Subject: Welding robot for our structural steel customers

We build welding cells for firms that make steel beams and columns. Welders are hard to find, so we want to offer a six-axis arc welding robot on a 6 m floor rail. We expect to sell 300 a year. Without controls, each should cost us no more than €40,000 to make.

The arm needs 2,014 mm of reach and 6 kg of payload. Seams lie 1.2 to 1.5 m from the rail's centre line and 0.5 to 2 m above the floor, and most are welded from straight above. We need at least 3.5 m of travel at 1 m/s, and 200°/s on the three large axes. The torch must come back to a taught point within ±0.1 mm.

Beams arrive up to 15 mm out of place, so the robot has to find the seam before it strikes the arc. The torch gets knocked now and then. The robot must then stop, and weld on without being taught again. A carriage that hits the end of the rail at full speed must not be damaged. Anyone pinned by the arm must be freed without tools. ISO 10218-1 applies.

The customers use a 500 A water-cooled torch with a 20 mm cable, 1.2 mm wire on 15 kg spools, and a three-phase 380 V power source. The source is 300 mm wide and 560 mm long, and stands on its own cooler. Our control cabinet weighs about 100 kg. It must ride along, and needs 600 mm of the carriage's length.

On the floor we can give the rail 7 m by 1.1 m. No mill in the shop takes a 6 m frame. The customers' cranes lift 2 t, so the whole station, without the cabinet, must stay below that. Expect spatter, grinding dust and two shifts a day.

Please send us a proposal.

# The design

**What the seams ask of the machine**

1. *Shoulder height.* With the wire vertical, the wrist centre stands 597·sin 52° + 118 = 588 mm above the seam. For the highest, farthest seam it is 2.59 m up and 1.13 m out. An arm bolted straight to the carriage deck has its shoulder at 0.81 m, and would need 2.01 m from shoulder to wrist. The links give 760 + 1,069 = 1,829 mm. A pedestal puts the arm's foot at 900 mm and the shoulder at 1,405 mm. The four corners of the seam area then need 0.72 to 1.52 m.

2. *Load cases.* These are the arm stretched level, J2's peak of 2,500 N m on the pedestal, and 850 kg of loaded carriage at 1 m/s.

**A straight 6 m track without a 6 m mill**

3. *Bed.* A 40 mm top plate, 6 m by 0.79 m, would weigh 1.5 t alone and couldn't be milled here. Two 120 x 200 x 8 box beams on feet 1.1 m apart carry the load instead. With 8 kN at mid-span they sag 8,000·1,100³/(48·210,000·24·10⁶) = 0.04 mm.

4. *Running surfaces.* Six bars, 130 x 20 and 2 m long, have milled lanes for the profile rails and the rack. They stand on jacking screws, are set level and in line, and get 4 mm of resin underneath. This costs setting time on each bed, but saves a large machine.

5. *Rail drive and ends.* A 20-tooth, module 3 pinion has a 30 mm radius, so 2,000 N takes 60 N m, or 6 N m at the motor through 10:1. The motor gives 6.4 N m. At the ends a pair of buffers takes 425 J of motion and 5,000 N · 0.05 m = 250 J of thrust. They are rated for 1,400 J.

**What rides along**

6. Source, cooler and wire spool stand on the carriage. On the floor, the wire and the cooling water would have to pass the drag chain. Now mains, earth, gas, the welding return and the lead of the cell's door contact do. Without that lead the seam finder's laser could stay on when someone comes in.

**An arm without a balancer**

7. A spring balancer would unload J2, but the stretched arm needs about 82 kg m · 9.81 = 800 N m and the drive gives 980 N m, so none is fitted. Loads below use estimated link masses.

| Axis | Need | Rated / peak |
|---|---|---|
| Rail | 850 kg; 2.4 m/s² at rated force | 2,000 / 5,000 N |
| J1 | 140 kg m²; 12 rad/s² at peak | 570 / 1,700 N m |
| J2 | 800 N m | 980 / 2,500 |
| J3 | 29 kg m · 9.81 = 285 N m | 380 / 1,000 |
| J4 | 6 · 9.81 · 0.22 = 13 N m | 54 / 160 |
| J5 | 13, and 2 for the wrist | 28 / 57 |
| J6 | about 1 N m | 17 / 50 |

J1 to J4 have cycloidal reducers, whose own bearings carry the links. J4 adds an 80 x 100 bearing at the elbow's nose. J5 and J6 have strain wave reducers, and J5 a second bearing opposite.

8. *Pedestal.* Its 325 x 8 tube, 549 mm long, tilts 2.5·10⁶·549/(210,000·10⁸) = 0.065 mrad at J2's peak. That is 0.13 mm at full reach, but only while the arm accelerates.

**The torch cable goes through the wrist**

9. A torch cable slung outside the forearm could catch on the beams. J4 and J6 are hollow instead, with cable tubes of 31 and 25 mm bore for the 20 mm cable. A motor on J5's own axis would stand 115 mm out from the fork. Belts bring both wrist drives back into the forearm and keep the fork 208 mm wide over its covers. The price is that J6 must be corrected whenever J5 turns.

**Knocks, runaways and crooked beams**

10. *Torch mount.* Three pins sit on three pairs of balls, pressed home by a spring of about 300 N. A rigid clamp with a shear pin would need teaching again. On a lever of 42 or 59 mm, by the knock's direction, the torch tips at 13 or 18 N m, or 29 to 40 N at the nozzle, and a switch stops the robot.

11. *Arm stops.* J1, J2 and J3 have steel pins in rubber sleeves, 1° beyond the working range. In a runaway the pin bends and is renewed.

12. *Seam finding.* Touching the work with the wire is cheaper but slow. A camera and a line laser see 3.73 · 297/25 = 44 mm across the short side of the picture.

**How 300 a year decides the making**

Dies for the large housings could hardly be paid back at this volume, and milling them from solid wastes metal. Sand casting suits the volume, and its patterns cost less than dies.

- Grey iron base and ductile iron turret: sand cast with draft, milled mainly at the joints.
- Lower arm, elbow, forearm, wrist body and covers: A356-T6, cast the same way, because their weight loads J2 and J3.
- Beams, cross members, stubs, pedestal tube and tow bracket: sawn S235 sections.
- Feet, gussets, deck, stop sectors and the other brackets: laser-cut plate, bent, drilled or milled where needed.
- Guards and trays: 2 mm DC01, cut and bent once.
- Shafts, tubes, flanges and mount pieces: turned. J1 and J4 gears: hobbed and case-hardened.
- Torch carrier and disc: phenolic laminate, to insulate the torch.
- Mount boot: moulded silicone. Spring: coiled. Track strips and sensor case: milled from bar.
- Bought: motors with brakes and encoders, reducers, bearings, seals, rails, rack, chain, buffers, feeder, torch neck and cable, source and cooler.

**Cables**

- Power and signal harnesses lie in a free loop in the base and rise through J1. Over 0.95 m of free length, 170° is 180° of twist a metre.
- A conduit runs inside the lower arm. The wrist motors' leads roll round the J4 shaft in a reverse bend.
- A sleeve outside the lower arm brings current, gas, water and wire to the feeder. A thinner one, held along the forearm, brings the sensor's leads.
- The torch cable ends in a rotary socket, so J6 doesn't twist it.

**Order of assembly**

1. Weld, tap, paint and level the bed. Set the strips, pour the resin, then tighten them.
2. Fit trays, chain, rails, rack, deck and rail drive.
3. Weld, stress relieve and machine the pedestal, and bolt it on. Fit strikers, guards and cooler.
4. Join base, J1 reducer and turret on the bench, and set them on the pedestal's dowels.
5. Add the J1 and J2 drives, lower arm, elbow and forearm.
6. Build the wrist on the bench, slide it into the fork, and centre it with the J5 bearing housing and the pivot.
7. Fit belts, covers, feeder, sensor, mount and torch. The power source goes on last.

For service, the wrist comes out once the torch cable is drawn and housing and pivot are jacked off. The torch cable changes from the front with the neck removed, and the mount stays shut. J1 to J4 each have a grease nipple and a drain, and J5 and J6 share one pair.

**Check against the brief**

- 300 a year: about six a week. The processes suit it; the hours to mill castings and set beds are to be worked out.
- €40,000: not costed; quotes for castings and bought parts must settle it before release. Sand castings, stock sections and resin-set strips serve it.
- Reach: met, 185 + 760 + 1,069 = 2,014 mm. Payload 6 kg: met on drive torque.
- Seam area: met at all four corners.
- Travel: met, 3.93 m between the points where the over-travel switch opens. 1 m/s: met, at 3,200 of 5,000 motor rpm.
- 200°/s on J1 to J3: met. J3 is the tightest, at 4,700 of 5,000 rpm.
- ±0.1 mm: to be tested.
- Beams 15 mm out: met in field of view, 30 of 44 mm. The sensor's case limits the laser's lean to 7.5°, so 1 mm of height moves the stripe only 0.13 mm; height accuracy is to be tested.
- Knocked torch: missed at full speed, else to be tested. It can tip 7.4° before it meets the cap, or 0.45 · sin 7.4° = 0.058 m at the nozzle, but the carriage needs 850/(2 · 5,000) = 0.085 m to stop from 1 m/s, and J1 needs 3.49²/(2 · 12) = 0.51 rad from 200°/s, about 1 m at full reach. So within 50 mm of the beams the controller, which the model leaves out, must hold the torch, and each axis's share of its speed, to 0.05 m/s, which costs a second at each approach and another at each retreat. Even a push straight along the mount, which has over 7 mm to give, then ends in time: 1.5 mm open the switch, 0.05 · 0.1 = 0.005 m pass in the 0.1 s until the drives brake, and 850 · 0.05²/(2 · 5,000) = 0.0002 m until they stand, 6.7 mm in all. The 0.1 s is to be tested.
- Rail end at full speed: met on energy, 675 of 1,400 J, but damage isn't ruled out. At 3 g the stretched arm would put over 82 · 29 = 2,400 N m on J1, which lies 185 mm behind J2 and whose drive peaks at 1,700. What its reducer and the guides bear has to be worked out, or the buffers made longer.
- Freeing a person: partly met. Eight buttons on the turret release the brakes without tools: six for the arm, one for the rail, and a guarded one that has to be held down with them. That one bears 3 A and each brake takes up to 0.9 A, so no more than three may be released at once. To enforce that, the 4 A supply must be limited to 3 A. A key in the cabinet would first have to be fetched. Without mains no brake would open, so a 24 V, 7 Ah battery in the cabinet backs the supply. A released joint can sink. On J2 and J3 the release must also short the motor's windings, so that the arm sinks slowly; how slowly, and what force lifts it or pushes the carriage, is to be worked out.
- ISO 10218-1: to be assessed before release, together with the cabinet's stop circuit, the brake release and the arm stops.
- Torch, wire and supply: met, with a 500 A neck, at least 22 mm of bore for the 20 mm cable, a 15 kg spool of 1.2 mm wire, and a 380 V source, 300 by 560 mm, on its cooler.
- Cabinet: missed as yet. Beside the wire spool there are 705 mm of deck between cooler and drive plate, but the over-travel switch and its cable stand about 55 mm high in that space. The cabinet must stand over them on a plinth. The plinth's feet and the fixing holes are to be worked out from the cabinet's depth and hole pattern, which we need from you.
- No 6 m mill: met, no milled piece is longer than 2 m.
- Spatter, dust and two shifts: guards, seals and the torch mount's boot serve it. The reducers' life is to be worked out; wear is to be tested, above all on the torch cable, which J5 bends to a 60 mm radius.
- Floor: met by the rail, about 6.2 m by 0.95 m, but not by the hoses. Hoses behind the pedestal hang out to 0.68 m from the centre line, 0.13 m past the 1.1 m strip. A bracket, and side outlets on the connector hoods, which now end at 0.51 m, must keep them within 0.55 m; their bends and the slack for J1 and J2 are to be worked out.
- 2 t: met by estimate, at about 1.8 t: 750 kg of carriage without the cabinet, and 1,030 kg of bed. The first station will be weighed.

The shorting of the J2 and J3 windings, the 3 A limit, the hose bracket, hoods and cabinet plinth aren't in the model that follows. We can't release the station until the shorting and the limit are in. The bracket, hoods and plinth can be settled on the first machine.

design.py (build123d, millimetres) builds the pieces and their assembly, and ends with product, the parts list, where each made piece names the folder of its shop programs. Its other words: bodies: what moves as one, the first standing still; joins: how the copies of a body hold; joints: a tree, each at 0 in the pose drawn; holds_by: the pair that keeps a setting, or hand, or load; stops: copies that meet at the end of a range; couples: gears, screws, belts and cables; followers: pushed along until they touch; springs: their two ends; cables: drawn only; order: each copy with the way it comes from, and how far; show: about six seconds of the product at work; bends: pressed aside as the other moves; in_place: wound, tied or threaded where it sits; yearly: how many are made in a year; spec: the ratings, loads, sizes and flows of such a product; drives: what moves each axis; tools: tool points with their payload. Part 1 of 7:

FILE: design.py
"""Six-axis arc welding robot, 2,014 mm reach and 6 kg payload, on a pedestal that rides a 6 m floor rail."""

import functools
import math
from collections import namedtuple

from build123d import *


# ---------------------------------------------------------------- axes
STAND = 900  # floor to the base's face
SHOULDER_X, SHOULDER_Z = 185, 505  # J1 to J2
LOWER_ARM = 760  # J2 to J3
ELBOW_RISE = 200  # J3 to the forearm's axis
FOREARM = 1050  # J3 to the wrist centre, along the forearm
Q1, Q2, Q3, Q5 = -9, -33.5, 37.5, 54
RANGES = {"J1": (-170, 170), "J2": (-85, 120), "J3": (-150, 83), "J4": (-180, 180), "J5": (-135, 135), "J6": (-360, 360)}  # the controller's, from upright
OVERRUN = 1  # degrees from the ends of J1, J2 and J3 to their mechanical stops

# ---------------------------------------------------------------- shop standards
PITCH = {2: 0.4, 3: 0.5, 4: 0.7, 5: 0.8, 6: 1, 8: 1.25, 10: 1.5, 12: 1.75, 16: 2}
TAP_DRILL = {2: 1.6, 3: 2.5, 4: 3.3, 5: 4.2, 6: 5, 8: 6.8, 10: 8.5, 12: 10.2, 16: 14}
CLEAR = {3: 3.4, 4: 4.5, 5: 5.5, 6: 6.6, 8: 9, 10: 11, 12: 13.5, 16: 17.5}
SPOT_FACE = {3: 6.5, 4: 8, 5: 10, 6: 11, 8: 15, 10: 18, 12: 20, 16: 32}
CAP_HEAD = {3: (5.5, 2.5), 4: (7, 3), 5: (8.5, 4), 6: (10, 5), 8: (13, 6), 10: (16, 8), 12: (18, 10), 16: (24, 14)}  # ISO 4762: head, key
WASHERS = {6: (12, 6.4, 1.6), 8: (16, 8.4, 1.6), 10: (20, 10.5, 2), 12: (24, 13, 2.5)}  # ISO 7089: outside, bore, thickness
LOCK_WASHER = (11, 6.4, 0.7)  # DIN 6798 A, on the earth screws
DRILL_POINT, JIG_POINT = 140, 118  # carbide drills on the mill, HSS drills in a jig
LEAD_IN = 0.5  # chamfer of bores, spigots and shaft ends
EDGE_BREAK = 0.4  # milled off the cut edges of heavy plates
PLAY = 0.04  # off a spigot or shaft that slides into its bore
BACKLASH = 0.1  # off each spur gear's teeth
STOCK = 3  # machining stock on castings
DRAFT = math.tan(math.radians(1.6))

# ---------------------------------------------------------------- motors and reducers, catalogue sizes
Servo = namedtuple("Servo", "square pilot spigot circle screw flange length shaft reach key")
SERVO_2KW = Servo(130, 110, 5, 145, 8, 14, 165, 22, 55, 6)
SERVO_3KW = SERVO_2KW._replace(length=180)
SERVO_1KW = Servo(80, 70, 3, 90, 6, 9, 165, 19, 35, 6)
SERVO_400W = Servo(60, 50, 3, 70, 5, 8, 120, 14, 30, 5)
SERVO_200W = Servo(60, 50, 3, 70, 5, 8, 115, 11, 25, 4)

# A reducer's z runs from its flange's seat to its output face; back is the length of the pilot behind the seat.
Reducer = namedtuple("Reducer", "flange thick circle count screw pilot back body face output out_circle out_count out_screw bore")
J1 = Reducer(250, 20, 233, 12, 10, 215, 21, 205, 51, 176, 140, 8, 12, 64)
J2 = Reducer(232, 18, 212, 12, 10, 190, 12, 190, 52, 160, 124, 8, 12, 37)
J3 = Reducer(170, 15, 153, 12, 6, 136, 12, 136, 40, 112, 84, 6, 10, 31)
J4 = Reducer(136, 12, 122, 8, 5, 108, 20, 108, 32, 92, 68, 8, 6, 38)  # seats on the output side of its flange
J5 = Reducer(90, 6, 80, 8, 4, 68, 9, 68, 13, 60, 48, 6, 4, 12)
J5_SPIGOT = (36, 6)  # H7 pilot bore in its output, and its depth

# J6: hollow strain wave unit, size 25
HOLLOW_OD = 115  # flange diameter
HOLLOW_FT = 9  # flange thickness
HOLLOW_PCD = 102  # flange bolt circle
HOLLOW_N = 12  # flange screws
HOLLOW_HOLE = 4.5  # flange screw holes
HOLLOW_BODY = 90  # body diameter below and above the flange, h7 below
HOLLOW_DEPTH = 27.5  # body below the seat
HOLLOW_OUTZ = 21  # output face above the seat
HOLLOW_L = 55.5  # length of the hollow shaft, which is the length over all
HOLLOW_BORE = 29  # free bore for cables
HOLLOW_SHAFT = 35  # shaft diameter at the output
HOLLOW_OUTD = 76  # output face diameter, h7
HOLLOW_PROUD = 4  # output face above the body
HOLLOW_OPCD = 57  # output bolt circle
HOLLOW_ON = 12  # output threads
HOLLOW_OM = 4  # output thread
HOLLOW_IND = 42  # input end diameter, h7
HOLLOW_IPCD = 35.5  # input bolt circle
HOLLOW_IM = 3  # input threads, six, for a pulley or rotor
J6 = Reducer(HOLLOW_OD, HOLLOW_FT, HOLLOW_PCD, HOLLOW_N, 4, HOLLOW_BODY, HOLLOW_DEPTH, HOLLOW_BODY, HOLLOW_OUTZ, HOLLOW_OUTD, HOLLOW_OPCD, HOLLOW_ON, HOLLOW_OM,
    HOLLOW_BORE)

# O-rings, bore and cord. Each is squeezed by a fifth, in a room that it fills to 70%.
O_RINGS = {
    "J1 motor O-ring": (110, 2.5), "J2 motor O-ring": (110, 2.5), "J3 motor O-ring": (70, 1.5), "J4 motor O-ring": (50, 1.5),
    "J1 case O-ring": (210, 2.5), "J2 case O-ring": (185, 2.5), "J3 case O-ring": (131, 2.5), "J4 case O-ring": (103, 2.5),
    "J1 output O-ring": (60, 2.5), "J2 output O-ring": (80, 2.5), "J3 output O-ring": (50, 2.5), "J4 output O-ring": (77, 1.5),
    "J5 case O-ring": (65, 1.5), "J6 case O-ring": (87, 1.5), "J5 output O-ring": (36, 1.5),
    "J1 drain O-ring": (12, 2.5), "Gas O-ring": (6, 1.5), "Water O-ring": (3, 1.5),
}
RING_DEEP, RING_WIDE = 0.8, 1.4  # the room, in cords
GREASE_WAY = 8  # grease goes in on each cycloidal reducer's motor side, passes its cranks, and comes out on the output side

# The stops of J1, J2 and J3 are pins of ductile steel in polyurethane sleeves. The sleeve takes a touch at teaching speed; in a runaway the pin bends over
# at the mouth of its socket, and is then renewed. At 450 MPa a 22 mm pin bends at 800 N m and a 14 mm pin at 206 N m: on levers of 25, 32 and 15 mm they hold
# 4,500, 3,400 and 1,400 N m at the axis, more than the drives' peaks. The stretched arm's 850, 640 and 160 J bend them by 61, 46 and 45 degrees,
# or by 42, 25 and 23 while the drives brake
Stop = namedtuple("Stop", "unit radius angle pin socket free thick")  # angle: forward of the link's middle; thick: the sector that the pin meets
STOPS = {"J1": Stop(J1, 142, 0, 22, 40, 49, 0), "J2": Stop(J2, 137, 22, 22, 42, 54, 12), "J3": Stop(J3, 104, 0, 14, 26, 32, 10)}
SECTORS, STOP_EAR, STOP_PAD, STOP_PRESS = ("J2", "J3"), 5, 3, 0.05  # J2 and J3 meet the ears of a steel sector under the reducer's case screws
STOP_SLEEVE_L = 25


# ================================================================ modelling helpers
WAYS = {"+X": ((1, 0, 0), (0, 1, 0)), "-X": ((-1, 0, 0), (0, -1, 0)), "+Y": ((0, 1, 0), (-1, 0, 0)), "-Y": ((0, -1, 0), (1, 0, 0)),
    "+Z": ((0, 0, 1), (1, 0, 0)), "-Z": ((0, 0, -1), (1, 0, 0))}


def facing(way, x=0, y=0, z=0):
    """The plane through a point that looks along an axis; on upright planes the second coordinate is z."""
    return Plane((x, y, z), WAYS[way][1], WAYS[way][0])


def polar(radius, angle):
    return radius * math.cos(math.radians(angle)), radius * math.sin(math.radians(angle))


def radial(angle, r, z):
    """The plane that looks outward from a round piece."""
    return Plane((*polar(r, angle), z), (0, 0, 1), (*polar(1, angle), 0))


def bolt_circle(d, count, start=None):
    return [polar(d / 2, (180 / count if start is None else start) + 360 * k / count) for k in range(count)]


def grid(dx, dy, x=0, y=0):
    return [(x + i * dx / 2, y + j * dy / 2) for i, j in ((-1, -1), (1, -1), (1, 1), (-1, 1))]


def row(first, last, count):
    return [first + (last - first) * k / (count - 1) for k in range(count)]


def box_corners(x0, x1, y0, y1, r):
    return [(x0 + r, y0 + r, r), (x1 - r, y0 + r, r), (x1 - r, y1 - r, r), (x0 + r, y1 - r, r)]


def crowned(half, low, high, r):
    """A rounded box whose top and bottom fall away from the middle by the draft."""
    x, fall = half - r, (half - r) * DRAFT
    return [(-x, low + r + fall, r), (0, low + r, r), (x, low + r + fall, r), (x, high - r - fall, r), (0, high - r, r), (-x, high - r - fall, r)]


def flipped(circles):
    return [(-x, y, r) for x, y, r in circles[::-1]]


def tangents(circles, inset=0):
    """The straight runs of an outline that wraps anticlockwise round circles (x, y, r); a negative r is a hollow."""
    runs = []
    for (x0, y0, r0), (x1, y1, r1) in zip(circles, circles[1:] + circles[:1]):
        a = math.atan2(y1 - y0, x1 - x0) - math.acos((r0 - r1) / math.hypot(x1 - x0, y1 - y0))
        runs.append(((x0 + (r0 - inset) * math.cos(a), y0 + (r0 - inset) * math.sin(a)), (x1 + (r1 - inset) * math.cos(a), y1 + (r1 - inset) * math.sin(a)), a))
    return runs


def outline(circles, inset=0):
    if len(circles) == 1:
        return Face(Wire.make_circle(circles[0][2] - inset, Plane((*circles[0][:2], 0))))
    runs, edges = tangents(circles, inset), []
    for (x, y, r), (_, start, a), (end, on, b) in zip(circles, runs[-1:] + runs, runs):
        middle = a + ((b - a) % math.tau if r > 0 else -((a - b) % math.tau)) / 2
        if r:
            edges.append(Edge.make_three_point_arc(start, (x + (r - inset) * math.cos(middle), y + (r - inset) * math.sin(middle)), end))
        edges.append(Edge.make_line(end, on))
    return Face(Wire(edges))


def stack(on, *levels, ruled=True, edge=0):
    """A loft through outlines, each (height above the plane, circles, inset), with a rounded edge at the last."""
    solid = Solid.make_loft([on.offset(height) * outline(circles, inset).outer_wire() for height, circles, inset in levels], ruled)
    if edge:
        way = on.z_dir * (levels[-1][0] - levels[0][0])
        solid = solid.fillet(edge, solid.faces().sort_by(Axis(on.origin, way))[-1].edges())
    return solid


def drafted(on, circles, *heights, edge=0, inset=0):
    """A prism between heights that tapers away from the plane, as a pattern does from its parting."""
    return stack(on, *[(h, circles, inset + abs(h) * DRAFT) for h in heights], edge=edge)


def prism(on, circles, low, high, inset=0):
    return Solid.extrude(on.offset(low) * outline(circles, inset), on.z_dir * (high - low))


def spun(on, points):
    """A profile (r, z), or (r, z, corner radius), revolved about the plane's normal."""
    face = Face(Wire.make_polygon([(p[0], 0, p[1]) for p in points]))
    for r, z, radius in (p for p in points if len(p) == 3):
        face = face.fillet_2d(radius, [face.vertices().sort_by_distance((r, 0, z))[0]])
    return on * Solid.revolve(face, 360, Axis.Z)


def rod(on, d, low, high, at=(0, 0)):
    return on * Solid.make_cylinder(d / 2, high - low, Plane((*at, low)))


def block(x0, x1, y0, y1, z0, z1):
    return Solid.make_box(x1 - x0, y1 - y0, z1 - z0, Plane((x0, y0, z0)))


def cut(*tools):
    add(list(tools), mode=Mode.SUBTRACT)


def blended(body, radius, *bosses):
    """Joins solids to a body, with a fillet along each joint."""
    for boss in bosses:
        joined = body.fuse(boss).solid()
        body = joined.fillet(radius, new_edges(body, boss, combined=joined)).solid()
    return body


# Machined features. Each lies on a plane that looks toward the spindle; rise is the stock above that plane.
Seat = namedtuple("Seat", "name on d depth cored rise fit", defaults=(0, 0, False))
Flat = namedtuple("Flat", "name on circles rise island", defaults=(STOCK + 2, 0))  # island: a square in the middle that is left standing
Holes = namedtuple("Holes", "name on points d depth tap thread ream rise fine point", defaults=(0, 0, False, 0, False, DRILL_POINT))
SpotFaces = namedtuple("SpotFaces", "name on points d rise")


def tapped(name, on, points, size, thread, rise=0):
    return Holes(name, on, points, TAP_DRILL[size], thread + 3 * PITCH[size], size, thread, rise=rise)


def drilled(name, on, points, size, depth, rise=0):
    return Holes(name, on, points, CLEAR[size], depth, rise=rise)


def ring_seat(axis, on):
    """The step at the mouth of a motor's pilot that takes its O-ring."""
    bore, cord = O_RINGS[f"{axis} motor O-ring"]
    return Seat(f"{axis} O-ring seat", on, bore + 2 * RING_WIDE * cord, RING_DEEP * cord, bore)


def grease_ports(name, on, points, depth):
    """M8 x 1, for a DIN 71412 nipple where grease goes in and a DIN 908 plug where it comes out."""
    return Holes(name, on, points, 7, depth, 8, 10, fine=True)


def stop_socket(axis, on, point=JIG_POINT):
    return Holes(f"{axis} stop socket", on, [(0, 0)], STOPS[axis].pin, STOPS[axis].socket + 1, ream=True, point=point)


def zero_hole(axis, on, depth=8, d=5):
    """Each axis has one on either side of its joint. At the axis's zero, one pin passes through both (rail, J2), or a stepped gauge enters both."""
    return Holes(f"{axis} zero", on, [(0, 0)], d, depth, ream=True, rise=2, point=JIG_POINT)


def swept(f):
    """What the cutters take away for a feature."""
    if isinstance(f, Flat):
        layer, half = prism(f.on, f.circles, 0, f.rise), f.island / 2
        return [layer.cut(f.on * block(-half, half, -half, half, 0, f.rise)) if half else layer]
    if isinstance(f, SpotFaces):
        return [rod(f.on, f.d, 0, f.rise, p) for p in f.points]
    r = f.d / 2
    if isinstance(f, Seat):
        mouth = [(r, -LEAD_IN), (r + LEAD_IN, 0), (0, 0)] if f.fit else [(r, f.rise), (0, f.rise)]
        return [spun(f.on, [(0, -f.depth), (r, -f.depth), *mouth])]
    point = r / math.tan(math.radians(f.point / 2))
    mouth = [(r, -f.thread), (f.tap / 2, -f.thread), (f.tap / 2, f.rise)] if f.tap else [(r, f.rise)]
    hole = spun(Plane.XY, [(0, -f.depth - point), (r, -f.depth), *mouth, (0, f.rise)])
    return [f.on.location * Pos(*p) * hole for p in f.points]


def machine(features):
    for feature in features:
        cut(*swept(feature))


def threads(features):
    """The tapped holes among features, as a product entry lists them."""
    return [{"male": False, "d": f.tap, "pitch": f.tap - f.d if f.fine else PITCH[f.tap], "from": tuple(f.on.from_local_coords((*p, 0))),
        "to": tuple(f.on.from_local_coords((*p, -f.thread)))}
            for f in features if isinstance(f, Holes) and f.tap for p in f.points]


def cast(skin, cores, features):
    with BuildPart() as casting:
        add(skin)
        for core in cores:
            cut(core)
        machine(features)
    return casting.part


# ================================================================ base: origin in the middle of its face on the pedestal
BASE_R, BASE_H, BASE_WALL = 172, 131, 10
BASE_BOLTS, BASE_FOOT_H = grid(280, 280), 26
BASE_DOWELS = [(0, -BASE_R + 12), (0, BASE_R - 12)]
BASE_BOX_X, BASE_BOX_W, BASE_BOX_H = -382, 214, 126
BASE_WEB, J1_FACE = 90, 112  # underside of the web, and the reducer's output on it
J1_SEAT = J1_FACE + J1.face
J1_TUBE_D, J1_TUBE_SCREWS = 60, bolt_circle(80, 4)
CONNECTOR_FACE = Plane((BASE_BOX_X + BASE_BOX_H / 2 * DRAFT, 0, BASE_BOX_H / 2), (0, -1, 0), (-1, 0, DRAFT))  # as cast with its draft
CONNECTOR_SCREWS, BASE_EARTH = grid(180, 96), (88, 20)
J1_STOP_R, J1_STOP_Z = STOPS["J1"].radius, 109  # the pin, behind the axis, meets a lug under the turret's skirt
J1_STOP, J1_ZERO_ANGLE = facing("+Z", -J1_STOP_R, 0, J1_STOP_Z), 135
J1_DRAIN, J1_DRAIN_AT = facing("+Y", 0, BASE_R - 5, 99), (0, J1.out_circle / 2)  # the old grease leaves under the reducer, through the web
HARNESS_CLIPS = {d: Plane((x, y, 62), (*polar(1, a), 0), (0, 0, -1)) for d, x, y, a in ((22, -98, 94, 122), (16, -102, 17, -66))}  # by the harness's diameter


def base_box():
    return drafted(Plane.XY, box_corners(BASE_BOX_X, -128, -BASE_BOX_W / 2, BASE_BOX_W / 2, 5), 0, BASE_BOX_H, edge=1)


@functools.cache
def base_skin():
    feet = [c for k in range(4) for c in ((*polar(198, 45 + 90 * k), 32), (*polar(270, 72 + 90 * k), -92), (*polar(5, 90 + 90 * k), BASE_R),
        (*polar(270, 108 + 90 * k), -92))]
    with BuildPart() as skin:
        add(spun(Plane.XY, [(0, 0), (BASE_R, 0), (BASE_R - 4, BASE_H, 4), (152, BASE_H, 4), (149, 108, 8), (100, 108, 3), (98, J1_FACE + 4 + STOCK),
            (0, J1_FACE + 4 + STOCK)]))
        add(base_box().cut(rod(Plane.XY, 320, 0, 200)))
        add(spun(J1_STOP, [(0, -6), (21, -6), (20, 2), (0, 2)]))
        add(drafted(Plane.XY, feet, 0, BASE_FOOT_H + 2, edge=3))
        add(drafted(Plane.XY, feet, 0, -STOCK))
    return skin.part


@functools.cache
def base_cores():
    inside = BASE_R - 22
    with BuildPart() as core:
        add(spun(Plane.XY, [(0, -30), (inside - 2, -30), (inside, 0), (inside, 16), (BASE_R - BASE_WALL - 1, 32, 6), (BASE_R - BASE_WALL - 3, BASE_WEB + 4, 14),
            (98, BASE_WEB + 4, 4), (92, BASE_WEB - STOCK), (27, BASE_WEB - STOCK), (27, J1_FACE + 7), (24, J1_FACE + 35), (0, J1_FACE + 35)]))
        add(prism(facing("-X"), box_corners(-90, 90, 10, 88, 14), 120, 200))
        add(prism(facing("-X"), box_corners(-93, 93, 10, BASE_BOX_H - 10, 14), 178, -BASE_BOX_X - 16))
        add(prism(facing("-X"), box_corners(-76, 76, 13, BASE_BOX_H - 13, 14), 300, -BASE_BOX_X + 10))
        add(drafted(Plane.XY, box_corners(BASE_BOX_X - 45, BASE_BOX_X + 10, -88, 88, 6), 0, 119).cut(base_box()))
        cut(spun(J1_STOP, [(0, -52), (25, -52, 5), (28, 0), (0, 0)]), *[spun(on, [(0, -40), (11, -40), (10, 2), (0, 2)]) for on in HARNESS_CLIPS.values()])
        cut(rod(J1_DRAIN, 22, -84, 0))
    return [core.part]


BASE_CUTS = [
    Flat("face on the pedestal", facing("-Z"), box_corners(-178, 178, -178, 178, 6)),
    Seat("underside of the web", facing("-Z", z=BASE_WEB), 170, 0, 54, STOCK + 2),
    Holes("bolt holes", facing("-Z"), BASE_BOLTS, 18, BASE_FOOT_H + 4),
    Holes("dowel holes", facing("-Z"), BASE_DOWELS, 12, 15, ream=True),
    drilled("J1 output screws", facing("-Z", z=BASE_WEB), bolt_circle(J1.out_circle, J1.out_count), J1.out_screw, 31),
    tapped("cable tube screws", facing("-Z", z=BASE_WEB), J1_TUBE_SCREWS, 5, 10),
    *[SpotFaces("clip seat", on, [(0, 0)], 24, STOCK) for on in HARNESS_CLIPS.values()],
    Seat("J1 boss", facing("+Z", z=J1_FACE + 4), 206, 0, 48, STOCK + 2),
    Seat("J1 output pilot", facing("+Z", z=J1_FACE + 4), J1.output, 4, 54, fit=True),
    Seat("cable tube bore", facing("+Z", z=J1_FACE), J1_TUBE_D, J1_FACE - BASE_WEB + 1, 54, fit=True),
    SpotFaces("bolt seats", facing("+Z", z=BASE_FOOT_H), BASE_BOLTS, SPOT_FACE[16], 4),
    Flat("room for the stop pin to bend", J1_STOP, box_corners(-15, 15, -56, 56, 10), BASE_H - J1_STOP_Z + 1),
    stop_socket("J1", J1_STOP, DRILL_POINT),
    Holes("grease way", facing("+Z", z=J1_FACE), [J1_DRAIN_AT], GREASE_WAY, J1_FACE - J1_DRAIN.origin.Z),
    SpotFaces("drain seat", J1_DRAIN, [(0, 0)], 20, 5),
]
BASE_JIG = [tapped("connector plate screws", CONNECTOR_FACE, CONNECTOR_SCREWS, 5, 9), *[tapped("clip screw", on, [(0, 0)], 6, 10) for on in HARNESS_CLIPS.values()],
    Holes("drain", J1_DRAIN, [(0, 0)], 10.5, 16.5, 12, 12, fine=True, point=JIG_POINT)]
BASE_BLIND = [Holes("grease way", J1_DRAIN, [(0, 0)], GREASE_WAY, J1_DRAIN.origin.Y - J1_DRAIN_AT[1] + 5, point=JIG_POINT),
    Holes("room for the earth screw's tip", CONNECTOR_FACE, [BASE_EARTH], 8, 3, point=JIG_POINT)]
BASE_ZEROS = [zero_hole("J1", radial(J1_ZERO_ANGLE, BASE_R - 3, 112))]


def make_base():
    return cast(base_skin(), base_cores(), BASE_CUTS + BASE_JIG + BASE_BLIND + BASE_ZEROS)


# ================================================================ turret: same origin as the base; parted on y = 0
TURRET_R, TURRET_LOW, TURRET_TOP = 180, 136, 255
EAR_R, EAR_W, J2_MOTOR_Y = 130, 110, 30
J1_MODULE, J1_TEETH, J1_WIDTH = 2, (28, 80), 18
J1_MOTOR_ANGLE = 125
J1_MOTOR_XY = polar(J1_MODULE * sum(J1_TEETH) / 2, J1_MOTOR_ANGLE)
J1_MOTOR_FACE = Plane((*J1_MOTOR_XY, TURRET_TOP + 2), (*polar(1, J1_MOTOR_ANGLE), 0), (0, 0, 1))
J1_SEAL = (J1_TUBE_D, 80, 8)
J1_SEAL_Z = 236
J2_SEAT, J2_MOTOR_FACE = facing("-Y", SHOULDER_X, 0, SHOULDER_Z), facing("+Y", SHOULDER_X, J2_MOTOR_Y, SHOULDER_Z)
BOX_Y = -150
BOX_FACE, BOX_PAD, BOX_RECESS = facing("-Y", y=BOX_Y - 3), facing("-Y", y=BOX_Y - 3 - STOCK), facing("-Y", y=BOX_Y)  # milled for the cover; the clip's pad; beside it
BOX_SHAPE = [(-290, 162, 16), (-78, 162, 16), (-24, 256, 16), (-30, 336, 16), (-72, 360, 16), (-204, 356, 16), (-290, 242, 16)]
BOX_COVER_SHAPE = [(-292, 250, 8), (-26, 262, 8), (-27, 339, 8), (-70, 365, 8), (-206, 361, 8)]
BOX_RECESS_SHAPE = [(-330, 120, 5), (0, 120, 5), (0, 244, 5), (-83, 242, 4), (-92, 181, -5), (-199, 181, -5), (-208, 236, 4), (-330, 230, 5)]
GASKET_SHAPE = [(-246, 276, 14), (-51, 282, 14), (-54, 323, 14), (-78, 337, 14), (-194, 334, 14)]
GASKET_W, GASKET_T, GASKET_ROOM = 7, 3, 2  # the foam lies in a rebate round the window, and the cover squeezes it by a third
BOX_WINDOW = [(x, z, r - GASKET_W) for x, z, r in GASKET_SHAPE]
BOX_SCREWS = [(-286, 253), (-150, 257), (-27, 264), (-32, 337), (-72, 360), (-204, 356)]
BOX_GLAND = (-255, 195)
CONDUIT_D, CONDUIT_THREAD, CONDUIT_Y = 34, (36, 2), -117  # its elbow gland is screwed into the front of the box, and leans outward
BOX_FRONT = tangents(BOX_SHAPE, -CONDUIT_Y * DRAFT)[2]
CONDUIT_X, CONDUIT_Z = [(low + high) / 2 for low, high in zip(*BOX_FRONT[:2])]
CONDUIT_HOLE = Plane((CONDUIT_X, CONDUIT_Y, CONDUIT_Z), (-math.sin(BOX_FRONT[2]), 0, math.cos(BOX_FRONT[2])), (math.cos(BOX_FRONT[2]), -DRAFT, math.sin(BOX_FRONT[2])))
GLAND_LEAN, GLAND_RISE, GLAND_BEND, GLAND_REACH = 35, 36, 24, 62
BOX_CLIP, BOX_BLANK = (-137, 220), (-137, 188)  # the black lead's clip, and the screw that shuts the pad's second hole
BUTTON_FACE, BRAKE_BUTTONS = facing("+Y"), [*[(x, z) for z in (315, 285) for x in row(225, 165, 3)], (195, 255), (225, 255)]  # in the back of the box: J1 to J6, the rail, and the one to hold down
LUG_W, LUG_T, LUG_TOP, LUG_HOLE, LUG_THREAD = 68, 20, 664, 655, 634  # the J2 zero lug, with a thread for the gauge's holder
J1_LUG_W = math.floor(2 * J1_STOP_R * math.sin(math.radians(180 - RANGES["J1"][1] - OVERRUN)) - STOPS["J1"].pin - 2 * STOP_PAD)
J1_GREASE, J2_PORTS = facing("+Z", 40, 130, 250), [(0, 80)]
HOOD_R, HOOD_TOP, LEAD_BUSH_D = 40, 326, 30  # over the J1 cable tube
LEAD_BUSH = facing("+Z", 8, 4, HOOD_TOP)
MOTOR_LEADS = {"J1": [(-7, 0, 10), (0, 8.5, 7)], "J2": [(6.5, 0, 11), (0, -8.5, 7)]}  # in the bush: x, y and diameter of power and encoder lead


@functools.cache
def turret_disc():
    return spun(Plane.XY, [(0, TURRET_LOW - 2), (168, TURRET_LOW - 2), (TURRET_R, TURRET_LOW), (TURRET_R, 182, 6), (168, 190, 8), (164, 215, 30),
        (154, TURRET_TOP - 4, 10), (0, TURRET_TOP + 4)])


@functools.cache
def turret_skin():
    side, ring = facing("-Y"), (SHOULDER_X, SHOULDER_Z, EAR_R)
    ear = [(132, 180, 30), (278, 394, 20), ring, (-48, 420, -100), (52, 240, 20)]
    foot, toe = [(134, 184, 26), (262, 354, 20), (74, 354, 20), (52, 240, 20)], [(96, 190, 26), (178, 350, 20), (86, 350, 20), (56, 240, 20)]
    duct = [(-40, 236, 16), (120, 236, 16), (130, 332, 16), (-40, 306, 16)]
    with BuildPart() as skin:
        add(blended(stack(side, (0, foot, 0), (74, toe, 0), edge=12), 8, drafted(side, duct, 0, 92, edge=8)))
        add(turret_disc())
        add(stack(side, (0, ear, 0), (-EAR_W + 14, ear, 3), (-EAR_W, ear, 13), edge=4))
        add(drafted(side, BOX_SHAPE, 0, -BOX_PAD.origin.Y).cut(stack(BOX_RECESS, (0, BOX_RECESS_SHAPE, 1), (8, BOX_RECESS_SHAPE, 0))))
        add(drafted(side, box_corners(140, 186, 170, 198, 4), 0, -80, edge=2))  # the step under the shoulder
        add(stack(J2_SEAT, (0, [(0, 0, 121)], 0), (STOCK, [(0, 0, 120)], 0)))
        add(drafted(side, box_corners(SHOULDER_X - LUG_W / 2, SHOULDER_X + LUG_W / 2, SHOULDER_Z + 110, LUG_TOP, 3), 0, -LUG_T))
        add(turret_motor_pad())
        add(spun(Plane.XY, [(0, TURRET_TOP - 8), (HOOD_R, TURRET_TOP - 8), (HOOD_R, HOOD_TOP, 6), (0, HOOD_TOP + 3)]))
    return skin.part


def turret_motor_pad():
    x, y = J1_MOTOR_XY
    with BuildPart() as pad:
        add(prism(Plane.XY, [(x - 76, 5, 5), (x + 76, 5, 5), (x, y, 78)], 186, 280))
        add(stack(facing("+Y"), (0, box_corners(-60, 200, 188, TURRET_TOP + 11, 3), 0), (180, box_corners(-60, 200, 194, TURRET_TOP + 5, 3), 0)),
            mode=Mode.INTERSECT)
    return pad.part


@functools.cache
def turret_cores():
    side = facing("-Y")
    with BuildPart() as gearing:
        add(spun(Plane.XY, [(0, 92), (164, 98), (168, TURRET_LOW - 2), (168, J1_SEAT + 6, 8), (136, J1_SEAT + 6, 4), (131, J1_SEAT - STOCK),
            (J1.pilot / 2 - STOCK, J1_SEAT - STOCK), (J1.pilot / 2 - STOCK, J1_SEAT + 20), (157, J1_SEAT + 20, 8), (146, TURRET_TOP - 13, 10),
            (56, TURRET_TOP - 11, 4), (50, J1_SEAL_Z - STOCK), (0, J1_SEAL_Z - STOCK)]))
        add(rod(Plane.XY, 104, 200, 244, J1_MOTOR_XY))
        add(rod(Plane.XY, 46, 220, TURRET_TOP))
        cut(prism(Plane.XY, box_corners(J1_STOP_R - 12, TURRET_R - 4, -J1_LUG_W / 2, J1_LUG_W / 2, 2), TURRET_LOW - 2, J1_SEAT + 10))  # leaves the J1 stop lug
    with BuildPart() as shoulder:
        add(spun(J2_MOTOR_FACE, [(0, -J2_MOTOR_Y - 34), (J2.pilot / 2 - 6, -J2_MOTOR_Y - 34), (J2.pilot / 2 - STOCK, -J2_MOTOR_Y - STOCK),
            (J2.pilot / 2 - STOCK, -15), (52, -15), (52, STOCK), (113, STOCK, 8), (108, EAR_W - J2_MOTOR_Y), (105, EAR_W), (0, EAR_W)]))
        add(prism(side, [(184, 276, 14), (268, 410, 14), (84, 420, 14), (62, 276, 14)], -EAR_W + 16, -38))
        add(stack(side, *[(h, [(low, 276, 14), (high, 350, 14), (back, 350, 14), (back - 14, 276, 14)], 0)
            for h, low, high, back in ((-40, 188, 234, 76), (0, 188, 234, 76), (58, 148, 182, 90))]))
        add(stack(side, *[(h, [(back, 222, 8), (172, 222, 8), (202, 272, 8), (back, 272, 8)], 0) for h, back in ((-34, 167), (-65, 158), (-EAR_W + 16, 138))]))
        add(prism(side, [(66, 276, 14), (116, 276, 14), (120, 322, 14), (66, 312, 14)], 45, 81))
    with BuildPart() as box:
        add(prism(side, BOX_SHAPE, 9, -BOX_Y - 12, 11))
        add(prism(side, [(-40, 250, 10), (28, 250, 10), (28, 312, 10), (-40, 302, 10)], 9, 82))
        cut(turret_disc())
        add(stack(side, (-BOX_Y - 20, BOX_WINDOW, 0), (-BOX_PAD.origin.Y, BOX_WINDOW, 0), (-BOX_Y + 35, BOX_WINDOW, 2)))
        add(spun(Plane.XY, [(0, TURRET_TOP), (HOOD_R - 10, TURRET_TOP), (HOOD_R - 10, HOOD_TOP - 9, 4), (0, HOOD_TOP - 9)]))
    return [gearing.part, shoulder.part, box.part]


TURRET_CUTS = [
    Seat("J1 flange seat", facing("-Z", z=J1_SEAT), J1.flange + 6, 0, J1.pilot - 2 * STOCK, STOCK + 2),
    Seat("J1 pilot", facing("-Z", z=J1_SEAT), J1.pilot, 22, J1.pilot - 2 * STOCK, fit=True),
    Seat("seal boss", facing("-Z", z=J1_SEAL_Z), 104, 0, 0, STOCK + 2),
    Seat("seal bore", facing("-Z", z=J1_SEAL_Z), J1_SEAL[1], J1_SEAL[2], fit=True),
    Seat("cable tube hole", facing("-Z", z=J1_SEAL_Z + J1_SEAL[2]), J1_TUBE_D + 4, 24),
    tapped("J1 case screws", facing("-Z", z=J1_SEAT), bolt_circle(J1.circle, J1.count), J1.screw, 24),
    Flat("J1 motor face", J1_MOTOR_FACE, box_corners(-67, 72, -67, 67, 12), 12),
    Seat("J1 motor pilot", J1_MOTOR_FACE, SERVO_2KW.pilot, 15),
    ring_seat("J1", J1_MOTOR_FACE),
    tapped("J1 motor screws", J1_MOTOR_FACE, bolt_circle(SERVO_2KW.circle, 4), SERVO_2KW.screw, 16),
    Seat("lead bush hole", LEAD_BUSH, LEAD_BUSH_D, 12, rise=8),
    SpotFaces("grease port seat", J1_GREASE, [(0, 0)], 16, 6),
    grease_ports("J1 grease port", J1_GREASE, [(0, 0)], 12),
    Seat("J2 flange seat", J2_SEAT, 244, 0, J2.pilot - 2 * STOCK, STOCK + 1),
    Seat("J2 pilot", J2_SEAT, J2.pilot, J2.back + 2, J2.pilot - 2 * STOCK, fit=True),
    Seat("J2 motor pilot", J2_SEAT.offset(-J2.back - 2), SERVO_3KW.pilot, J2_MOTOR_Y - J2.back - 1, 104),
    tapped("J2 case screws", J2_SEAT, bolt_circle(J2.circle, J2.count), J2.screw, 20),
    Flat("box cover face", Plane((-150, BOX_FACE.origin.Y, 241), (266, 0, 12), (0, -1, 0)), box_corners(-165, 146, 0, 138, 10), STOCK + 1),
    Flat("gasket rebate", BOX_FACE.offset(-GASKET_ROOM), GASKET_SHAPE, GASKET_ROOM),
    Seat("J2 motor face", J2_MOTOR_FACE, 184, 0, 104, STOCK + 1),
    ring_seat("J2", J2_MOTOR_FACE),
    tapped("J2 motor screws", J2_MOTOR_FACE, bolt_circle(SERVO_3KW.circle, 4), SERVO_3KW.screw, 18),
    grease_ports("J2 grease port", J2_MOTOR_FACE, J2_PORTS, 19),
]
TURRET_JIG = [tapped("cover screws", BOX_FACE, BOX_SCREWS, 5, 10), Holes("gland", BOX_RECESS, [BOX_GLAND], 18.5, 21, 20, 16, fine=True),
    Holes("conduit gland", CONDUIT_HOLE, [(0, 0)], CONDUIT_THREAD[0] - CONDUIT_THREAD[1], 16, CONDUIT_THREAD[0], 13, fine=True, point=JIG_POINT),
    tapped("gauge holder", facing("-Y", SHOULDER_X, 0, LUG_THREAD), [(0, 0)], 6, 10),
    tapped("clip screws", BOX_PAD, [BOX_CLIP, BOX_BLANK], 6, 12), Holes("brake buttons", BUTTON_FACE, BRAKE_BUTTONS, 15, 14, 16, 12, fine=True)]
TURRET_ZEROS = [zero_hole("J1", radial(J1_ZERO_ANGLE, TURRET_R, 160)), zero_hole("J2", facing("+Y", SHOULDER_X, LUG_T, LUG_HOLE), LUG_T + 2)]


def make_turret():
    return cast(turret_skin(), turret_cores(), TURRET_CUTS + TURRET_JIG + TURRET_ZEROS)


# ================================================================ lower arm: origin on J2, z toward J3
ARM_PARTING, ARM_WALL, ARM_WEB = -122, 9, 18
ARM_HUB_R, ARM_TOP_R = 103, 76
J3_SEAT_Y = -60
J2_FACE_Y, J3_FACE_Y = -J2.face, J3_SEAT_Y - J3.face
ARM_ROWS = [  # z; rear and front; rear and front of the outer face; outer and inner face
    (10, -99, 99, -72, 72, -204, -70), (80, -101, 88, -56, 46, -205, -72), (160, -101, 68, -54, 14, -206, -82), (270, -100, 50, -58, -6, -207, -92),
    (400, -99, 39, -62, -14, -207, -98),
    (520, -95, 38, -60, -14, -206, -100), (620, -86, 46, -50, -6, -203, -100), (690, -77, 60, -42, 16, -200, -100), (752, -72, 72, -46, 46, -198, -101)]
ARM_MOUTHS = [(-120, -146), (20, -172), (128, -209), (650, -209), (745, -150), (860, -132)]  # z and y of the slants that open both hubs
ARM_PLUGS, ARM_PLUG_D = [(-30, 300), (-30, 520)], 32  # core holes
ARM_POINTER = facing("+Y", 0, -14, 178)  # its end stands over the turret's lug at the zero of J2
ARM_ZERO = facing("+Y", 0, -J2.thick - STOPS["J2"].thick - 3, LUG_HOLE - SHOULDER_Z)  # a step at its foot, in line with the lug's hole
ARM_STOPS = {"J2": facing("+Y", *(Vector(0, -62, STOPS["J2"].radius).rotate(Axis.Y, STOPS["J2"].angle))),
    "J3": facing("+Y", 0, J3_FACE_Y + 0.5, LOWER_ARM - STOPS["J3"].radius)}
STOP_BOSS = {"J2": 23, "J3": 16}
ARM_DRAINS = [facing("-Y", 0, y - ARM_WEB, z) for y, z in ((J2_FACE_Y, 0), (J3_FACE_Y, LOWER_ARM))]  # the old grease leaves in the middle of each hub
CONDUIT_POST, CONDUIT_POST_L = Plane((20, J2_FACE_Y - ARM_WEB, 24), (-4, 0, -3), (0, -1, 0)), 70  # carries the conduit's clamp in the lower hub
ARM_CLIPS = [facing("-Y", -25, y, z) for y, z in ((-207.1, 311), (-206.1, 524))]  # on the face as cast


def arm_section(z, rear, front, out0, out1, outer, inner, inset=0):
    circles = [(out0 + 6, outer + 12, 12), (out1 - 6, outer + 12, 12), (front - 12, ARM_PARTING, 12), (front - 20, inner - 12, 12), (rear + 20, inner - 12, 12),
        (rear + 12, ARM_PARTING, 12)]
    return z, circles, inset


def arm_hub(z, radius, face_y):
    reach = face_y - ARM_PARTING + 4 + STOCK
    return spun(facing("+Y", 0, ARM_PARTING, z), [(0, reach), (radius - reach * DRAFT, reach), (radius, 0), (radius - 3, -90), (0, -90)])


def arm_mouths():
    return prism(facing("+X"), [(-300, 860, 0), (-300, -120, 0), *[(y, z, 0) for z, y in ARM_MOUTHS]], -150, 150)


@functools.cache
def lower_arm_skin():
    with BuildPart() as skin:
        add(blended(stack(Plane.XY, *[arm_section(*r) for r in ARM_ROWS], ruled=False), 14, arm_hub(0, ARM_HUB_R, J2_FACE_Y),
            arm_hub(LOWER_ARM, ARM_TOP_R, J3_FACE_Y)))
        cut(arm_mouths())
        add(spun(ARM_POINTER, [(0, -78), (16, -78), (13, 0, 5), (0, 0)]))
        add(drafted(ARM_ZERO, [(0, 0, 8), (0, ARM_POINTER.origin.Z - ARM_ZERO.origin.Z, 8)], 0, -60).mirror(ARM_ZERO.offset(-30)))
        add([spun(on, [(0, -deep), (STOP_BOSS[axis] + flare, -deep), (STOP_BOSS[axis], 2), (0, 2)])
            for (axis, on), deep, flare in zip(ARM_STOPS.items(), (60, 20), (3, 1))])
    return skin.part


@functools.cache
def lower_arm_cores():
    with BuildPart() as core:
        add(stack(Plane.XY, *[arm_section(*r, ARM_WALL) for r in ARM_ROWS], ruled=False).cut(Pos(0, ARM_WALL - 2, 0) * arm_mouths(),
            block(-150, 150, J2_FACE_Y - 24, 0, 0, 112), block(-150, 150, J3_FACE_Y - 20, 0, LOWER_ARM - 84, 800)))
        for z, radius, face_y in ((0, ARM_HUB_R, J2_FACE_Y), (LOWER_ARM, ARM_TOP_R, J3_FACE_Y)):
            add(spun(facing("-Y", 0, face_y, z), [(0, 20), (radius - 10, 20, 8), (radius - 13, face_y + 235), (0, face_y + 235)]))
        for x, z in ARM_PLUGS:
            add(spun(facing("+Y", x, -125, z), [(0, 0), (13, 0), (13, 36), (12, 60), (0, 60)]))
        for axis, on in ARM_STOPS.items():
            deep = STOPS[axis].socket + STOPS[axis].pin / 2 + 2
            cut(spun(on, [(0, -deep), (STOP_BOSS[axis], -deep, 8), (STOP_BOSS[axis], 0), (0, 0)]))
    return [core.part]


def arm_hub_cuts(name, z, face_y, unit):
    face, points = facing("+Y", 0, face_y + 4, z), bolt_circle(unit.out_circle, unit.out_count)
    return [Seat(f"{name} hub face", face, unit.flange - 12, 0, 0, STOCK + 1), Seat(f"{name} output pilot", face, unit.output, 4, fit=True),
            drilled(f"{name} output screws", face.offset(-4), points, unit.out_screw, 22),
            Seat(f"{name} screw seat", facing("-Y", 0, face_y - ARM_WEB, z), unit.out_circle + WASHERS[unit.out_screw][0] + 2, 0, 0, STOCK)]


LOWER_ARM_CUTS = [*arm_hub_cuts("J2", 0, J2_FACE_Y, J2), *arm_hub_cuts("J3", LOWER_ARM, J3_FACE_Y, J3),
    *[tapped("clip screw", on, [(0, 0)], 6, 11) for on in ARM_CLIPS],
    *[Seat(f"{axis} stop seat", on, 2 * STOP_BOSS[axis] + 3, 0, 0, STOCK) for axis, on in ARM_STOPS.items()],
    *[grease_ports("drain", on, [(0, 0)], ARM_WEB + 2) for on in ARM_DRAINS], tapped("conduit post", CONDUIT_POST, [(0, 0)], 6, 11.5),
    *[cut_ for x, z in ARM_PLUGS for cut_ in (Seat("plug seat", facing("+Y", x, -102, z), 42, 0, 26, 12),
    Seat("plug hole", facing("+Y", x, -102, z), ARM_PLUG_D, 12, 26))]]
LOWER_ARM_SOCKETS = [stop_socket(axis, on) for axis, on in ARM_STOPS.items()]
LOWER_ARM_ZEROS = [zero_hole("J2", ARM_ZERO, 12), zero_hole("J3", facing("-X", -ARM_TOP_R, -108, LOWER_ARM))]


def make_lower_arm():
    return cast(lower_arm_skin(), lower_arm_cores(), LOWER_ARM_CUTS + LOWER_ARM_SOCKETS + LOWER_ARM_ZEROS)


# ================================================================ elbow housing: origin on J3, x along the forearm
ELBOW_HUB_R, ELBOW_W, J3_MOTOR_Y = 87, 60, -32
ELBOW_REAR, ELBOW_NOSE, J4_SEAT_X = 90, 363, 140
J4_MODULE, J4_TEETH, J4_WIDTH = 1.5, (30, 60), 16
J4_OFFSET = J4_MODULE * sum(J4_TEETH) / 2
J4_BEARING = (80, 100, 10)
J3_SEAT, J3_MOTOR_FACE = facing("-Y", y=J3_SEAT_Y), facing("+Y", y=J3_MOTOR_Y)
ELBOW_BACK, ELBOW_FRONT = facing("-X", ELBOW_REAR, 0, ELBOW_RISE), facing("+X", ELBOW_NOSE, 0, ELBOW_RISE)
ELBOW_ROWS = [(ELBOW_REAR - 6, 78, 46), (170, 78, 46), (240, 76, 50), (300, 73, 60), (ELBOW_NOSE + 6, 71, 66)]  # x, half the width, corner radius
GEAR_COVER_SHAPE = [(-33, -J4_OFFSET - 20, 12), (33, -J4_OFFSET - 20, 12), (30, -30, 46), (30, 30, 46), (-30, 30, 46), (-30, -30, 46)]
GEAR_COVER_SCREWS, GEAR_COVER_DOWELS = [*grid(112, 112), (-36, -86), (36, -86)], [(67, 42), (-67, -42)]  # a round and a diamond dowel set the J4 gears' mesh
DOWEL_LINE = math.degrees(math.atan2(*GEAR_COVER_DOWELS[0]))  # from upright
J3_PORTS = [(0, 51)]
J4_DRAIN_X = 191  # the J4 shaft's drain plug stands behind a hole plug on the far side at J4's zero, and a hose is screwed into its place
ELBOW_PLUG, WRIST_LEAD_BUSH = facing("+Y", J4_DRAIN_X + 4, 76, ELBOW_RISE), facing("+Y", 258, 57, 136)
# The wrist motors' leads don't pass the J4 tube. They enter the barrel through its hollow boss, lie round the J4 shaft as a flat band in a reverse bend,
# which rolls through half of J4's angle without twist, and go into the shaft through a window
Lead = namedtuple("Lead", "axis plug d entry bend angle")  # its place in the boss's bush, the radius of its bend, and its place in the shaft's bush
SMALL_LEADS, LOOP_X, LOOP_R, LEAD_RING = (8.5, 6.5), 263, (56, 47.5), 18  # power with brake, and encoder; the bend's middle; its fixed and its moving run
WRIST_LEADS = [Lead("J5", 0, SMALL_LEADS[0], (-8, 2), 58, -48), Lead("J6", 0, SMALL_LEADS[0], (-2, -7), 49, -80), Lead("J5", 1, SMALL_LEADS[1], (3, 7), 41, -108),
    Lead("J6", 1, SMALL_LEADS[1], (9, -1), 34, -134)]
ELBOW_CLIPS = [Plane((x, -82, ELBOW_RISE - drop), (0, 0, 1), (0, -1, 0)) for x, drop in ((118, 22), (290, 4))]
ELBOW_PAD = [(318, ELBOW_RISE, 10), (348, ELBOW_RISE, 10)]  # oblong pad on the near side of the nose


def clip_pad(on):
    return spun(on, [(0, -12), (13, -12), (12, STOCK), (0, STOCK)])


def clip_cuts(pads):
    return [f for on in pads for f in (Seat("clip seat", on, 30, 0, 0, STOCK + 1), tapped("clip screw", on, [(0, 0)], 6, 10))]


@functools.cache
def elbow_skin():
    side, axis = facing("-Y"), facing("+X", z=ELBOW_RISE)
    leg = [(0, 0, ELBOW_HUB_R - 3), (196, 84, 26), (200, 170, 20), (ELBOW_REAR + 9, 170, 12), (ELBOW_REAR - 15, 100, -12)]
    with BuildPart() as skin:
        add(stack(axis, *[(x, crowned(half, -half, half, corner), 0) for x, half, corner in ELBOW_ROWS], ruled=False))
        add(drafted(side, box_corners(ELBOW_REAR - 5, ELBOW_NOSE + 5, 0, 400, 5), -85, 0, 85), mode=Mode.INTERSECT)
        add(spun(side, [(0, -J3_SEAT_Y + STOCK), (ELBOW_HUB_R - 1, -J3_SEAT_Y + STOCK), (ELBOW_HUB_R + 1, 0), (ELBOW_HUB_R - 1, -ELBOW_W, 5), (0, -ELBOW_W)]))
        add(drafted(side, leg, 0, 46, edge=7))
        add(drafted(side, leg, 0, -52, edge=7))
        add(drafted(side, box_corners(190, 290, 74, 170, 6), 0, -58, edge=3))  # hollow boss on the far side
        for x in (150, 215):
            add(drafted(side, box_corners(x - 22, x + 22, ELBOW_RISE + 60, ELBOW_RISE + 86, 4), 30, 0, -30))  # pads for equipment
        add(drafted(side, ELBOW_PAD, 66, 77, edge=2))
        add([clip_pad(on) for on in ELBOW_CLIPS])
    return skin.part


@functools.cache
def elbow_cores():
    with BuildPart() as barrel:
        add(spun(facing("+X", z=ELBOW_RISE), [(0, 50), (62, 53), (66, ELBOW_REAR - 5), (66, J4_SEAT_X - STOCK), (51, J4_SEAT_X - STOCK), (51, 172),
            (66, 186, 8), (62, 330, 12), (46, 345), (46, ELBOW_NOSE + 5), (44, 400), (0, 402)]))
        add(prism(facing("-Y"), [(98, 12, 10), (192, 86, 16), (196, 150, 10), (178, 150, 10), (160, 127, -8), (136, 109, 10), (118, 104, -8), (100, 84, 10),
            (84, 52, 10)], -42, 36))
        add(prism(facing("-Y"), box_corners(185, 280, 84, 160, 6), -48, -9))
    motor = spun(J3_MOTOR_FACE, [(0, -62), (63, -62), (65, -31), (65, -13), (32, -13), (32, STOCK), (75, STOCK, 8), (77, ELBOW_W - J3_MOTOR_Y), (75, 120),
        (0, 120)])
    return [barrel.part, motor]

ELBOW_CUTS = [
    Seat("J3 flange seat", J3_SEAT, 180, 0, J3.pilot - 2 * STOCK, STOCK + 1),
    Seat("J3 pilot", J3_SEAT, J3.pilot, J3.back + 2, J3.pilot - 2 * STOCK, fit=True),
    Seat("J3 motor pilot", J3_SEAT.offset(-J3.back - 2), SERVO_1KW.pilot, J3_MOTOR_Y - J3_SEAT_Y - J3.back - 1, 64),
    *clip_cuts(ELBOW_CLIPS),
    tapped("J3 case screws", J3_SEAT, bolt_circle(J3.circle, J3.count), J3.screw, 17),
    Seat("J3 motor face", J3_MOTOR_FACE, 118, 0, 64, STOCK + 1),
    ring_seat("J3", J3_MOTOR_FACE),
    tapped("J3 motor screws", J3_MOTOR_FACE, bolt_circle(SERVO_1KW.circle, 4), SERVO_1KW.screw, 15),
    grease_ports("J3 grease port", J3_MOTOR_FACE, J3_PORTS, 17),
    Seat("plug seat", ELBOW_PLUG, 42, 0, 0, 4), Seat("plug hole", ELBOW_PLUG, ARM_PLUG_D, 20),
    Seat("lead bush seat", WRIST_LEAD_BUSH, LEAD_BUSH_D + 8, 0, 0, 16), Seat("lead bush hole", WRIST_LEAD_BUSH, LEAD_BUSH_D, 12),
    Flat("gear cover face", ELBOW_BACK, box_corners(-90, 90, -J4_OFFSET - 34, 90, 11), 6),
    Seat("J4 reducer room", ELBOW_BACK, J4.flange + 2, J4_SEAT_X - ELBOW_REAR, 100),
    Seat("J4 pilot", ELBOW_BACK.offset(ELBOW_REAR - J4_SEAT_X), J4.pilot, 36, 102, fit=True),
    Seat("J4 pinion room", facing("-X", ELBOW_REAR, 0, ELBOW_RISE - J4_OFFSET), 52, 27),
    tapped("J4 case screws", ELBOW_BACK.offset(ELBOW_REAR - J4_SEAT_X), bolt_circle(J4.circle, J4.count), J4.screw, 16),
    tapped("gear cover screws", ELBOW_BACK, GEAR_COVER_SCREWS, 6, 14),
    Holes("dowel holes", ELBOW_BACK, GEAR_COVER_DOWELS, 5, 10, ream=True),
    Seat("nose", ELBOW_FRONT, 160, 0, 92, 6),
    Seat("J4 bearing seat", ELBOW_FRONT, J4_BEARING[1] + PLAY, J4_BEARING[2], 92, fit=True),
]
ELBOW_ZEROS = [zero_hole("J3", facing("-X", -ELBOW_HUB_R, -45)), zero_hole("J4", facing("+Y", ELBOW_NOSE - 20, 72, ELBOW_RISE))]


def make_elbow_housing():
    return cast(elbow_skin(), elbow_cores(), ELBOW_CUTS + ELBOW_ZEROS)


# ================================================================ forearm: origin on its axis above J3
FOREARM_ROOT, FOREARM_WEB = ELBOW_NOSE + 2, 20
FORK_IN, FORK_FLOOR, FORK_OUT = 58, 68, 86  # y of the wrist's pads, the belt rooms' floors and the covers' seats
COVER_H, COVER_WALL = 18, 4
NECK_ROWS = [(FOREARM_ROOT - 6, 70, -70, 70, 66), (430, 67, -67, 67, 63), (495, 63, -63, 63, 59), (545, 68, -66, 65, 52), (585, 78, -60, 78, 40),
    (625, 80, -20, 90, 30)]  # x, half the width, bottom, top, corner radius
NECK_PAD = [(540, 0, 9), (562, 0, 9)]  # oblong pad on the near side of the neck
FORK_SHAPE = [(580, -24, 44), (745, -177, -155), (975, -102, -66), (FOREARM, 0, 58), (985, 94, -45), (735, -112, 220), (626, 64, 44)]
COVER_SHAPE = [(622, 44, 30), (720, -286, -300), (990, -82, -45), (FOREARM, 0, 54), (985, 90, -45), (735, -116, 220), (628, 68, 36)]
COVER_RIM = 9
COVER_RUNS = tangents(COVER_SHAPE, COVER_RIM / 2)
COVER_SCREWS = [COVER_RUNS[6][1], COVER_RUNS[5][1], COVER_RUNS[4][1], COVER_RUNS[4][0], COVER_RUNS[1][1], COVER_RUNS[1][0], COVER_RUNS[0][0],
    (FOREARM + 54 - COVER_RIM / 2, 0)]
BELT_PITCH, BELT_W, BELT_SLOT = 5, 10, 2  # T5; the motors slide so far each way
PULLEY_TEETH, BELT_TEETH = {"J5": (16, 20), "J6": (27, 18)}, {"J5": 144, "J6": 177}  # on the wrist and on the motor
WRIST_SERVO = {"J5": SERVO_200W, "J6": SERVO_400W}
WRIST_MOTOR_Z = 58
BELT_SPAN = {axis: (teeth - sum(PULLEY_TEETH[axis]) / 2) * BELT_PITCH / 2 for axis, teeth in BELT_TEETH.items()}
WRIST_MOTOR_X = {axis: FOREARM - math.sqrt(span ** 2 - WRIST_MOTOR_Z ** 2) for axis, span in BELT_SPAN.items()}
SIDE = {"J5": -1, "J6": 1}
MOTOR_PLATE_SCREWS = grid(80, 40)
J5_BEARING, WRIST_BEARING, PIVOT_D, PIVOT_CIRCLE = (12, 28, 8), (65, 85, 10), 70, 79
PIVOT_SCREWS = bolt_circle(PIVOT_CIRCLE, 6)


def cheek(axis, y, x=FOREARM, z=0):
    """The plane that looks out of the cheek which holds this axis's belt."""
    return facing("-Y" if axis == "J5" else "+Y", x, SIDE[axis] * y, z)


def on_cheek(axis, circles):
    return circles if axis == "J5" else flipped(circles)


@functools.cache
def forearm_skin():
    with BuildPart() as skin:
        add(stack(facing("+X"), *[(x, crowned(half, low, high, corner), 0) for x, half, low, high, corner in NECK_ROWS], ruled=False))
        add(drafted(facing("-Y"), box_corners(FOREARM_ROOT - 5, 700, -100, 120, 5), -90, 0, 90), mode=Mode.INTERSECT)
        add(stack(facing("-Y"), *[(way * y, shape, inset) for way in (-1, 1) for y, shape, inset in
                                  ((FORK_OUT + STOCK, COVER_SHAPE, 0.2), (FORK_OUT - 2, COVER_SHAPE, 0), (FORK_IN + 4, FORK_SHAPE, 1.7),
                                      (0, FORK_SHAPE, 0))[::-way][(way > 0):]]))
        add(drafted(facing("-Y"), NECK_PAD, 60, 78, edge=2))
        for axis in SIDE:
            cut(stack(cheek(axis, 0, 0), (FORK_FLOOR + 2, on_cheek(axis, COVER_SHAPE), COVER_RIM + 1), (FORK_OUT + 6, on_cheek(axis, COVER_SHAPE), COVER_RIM)))
    return skin.part
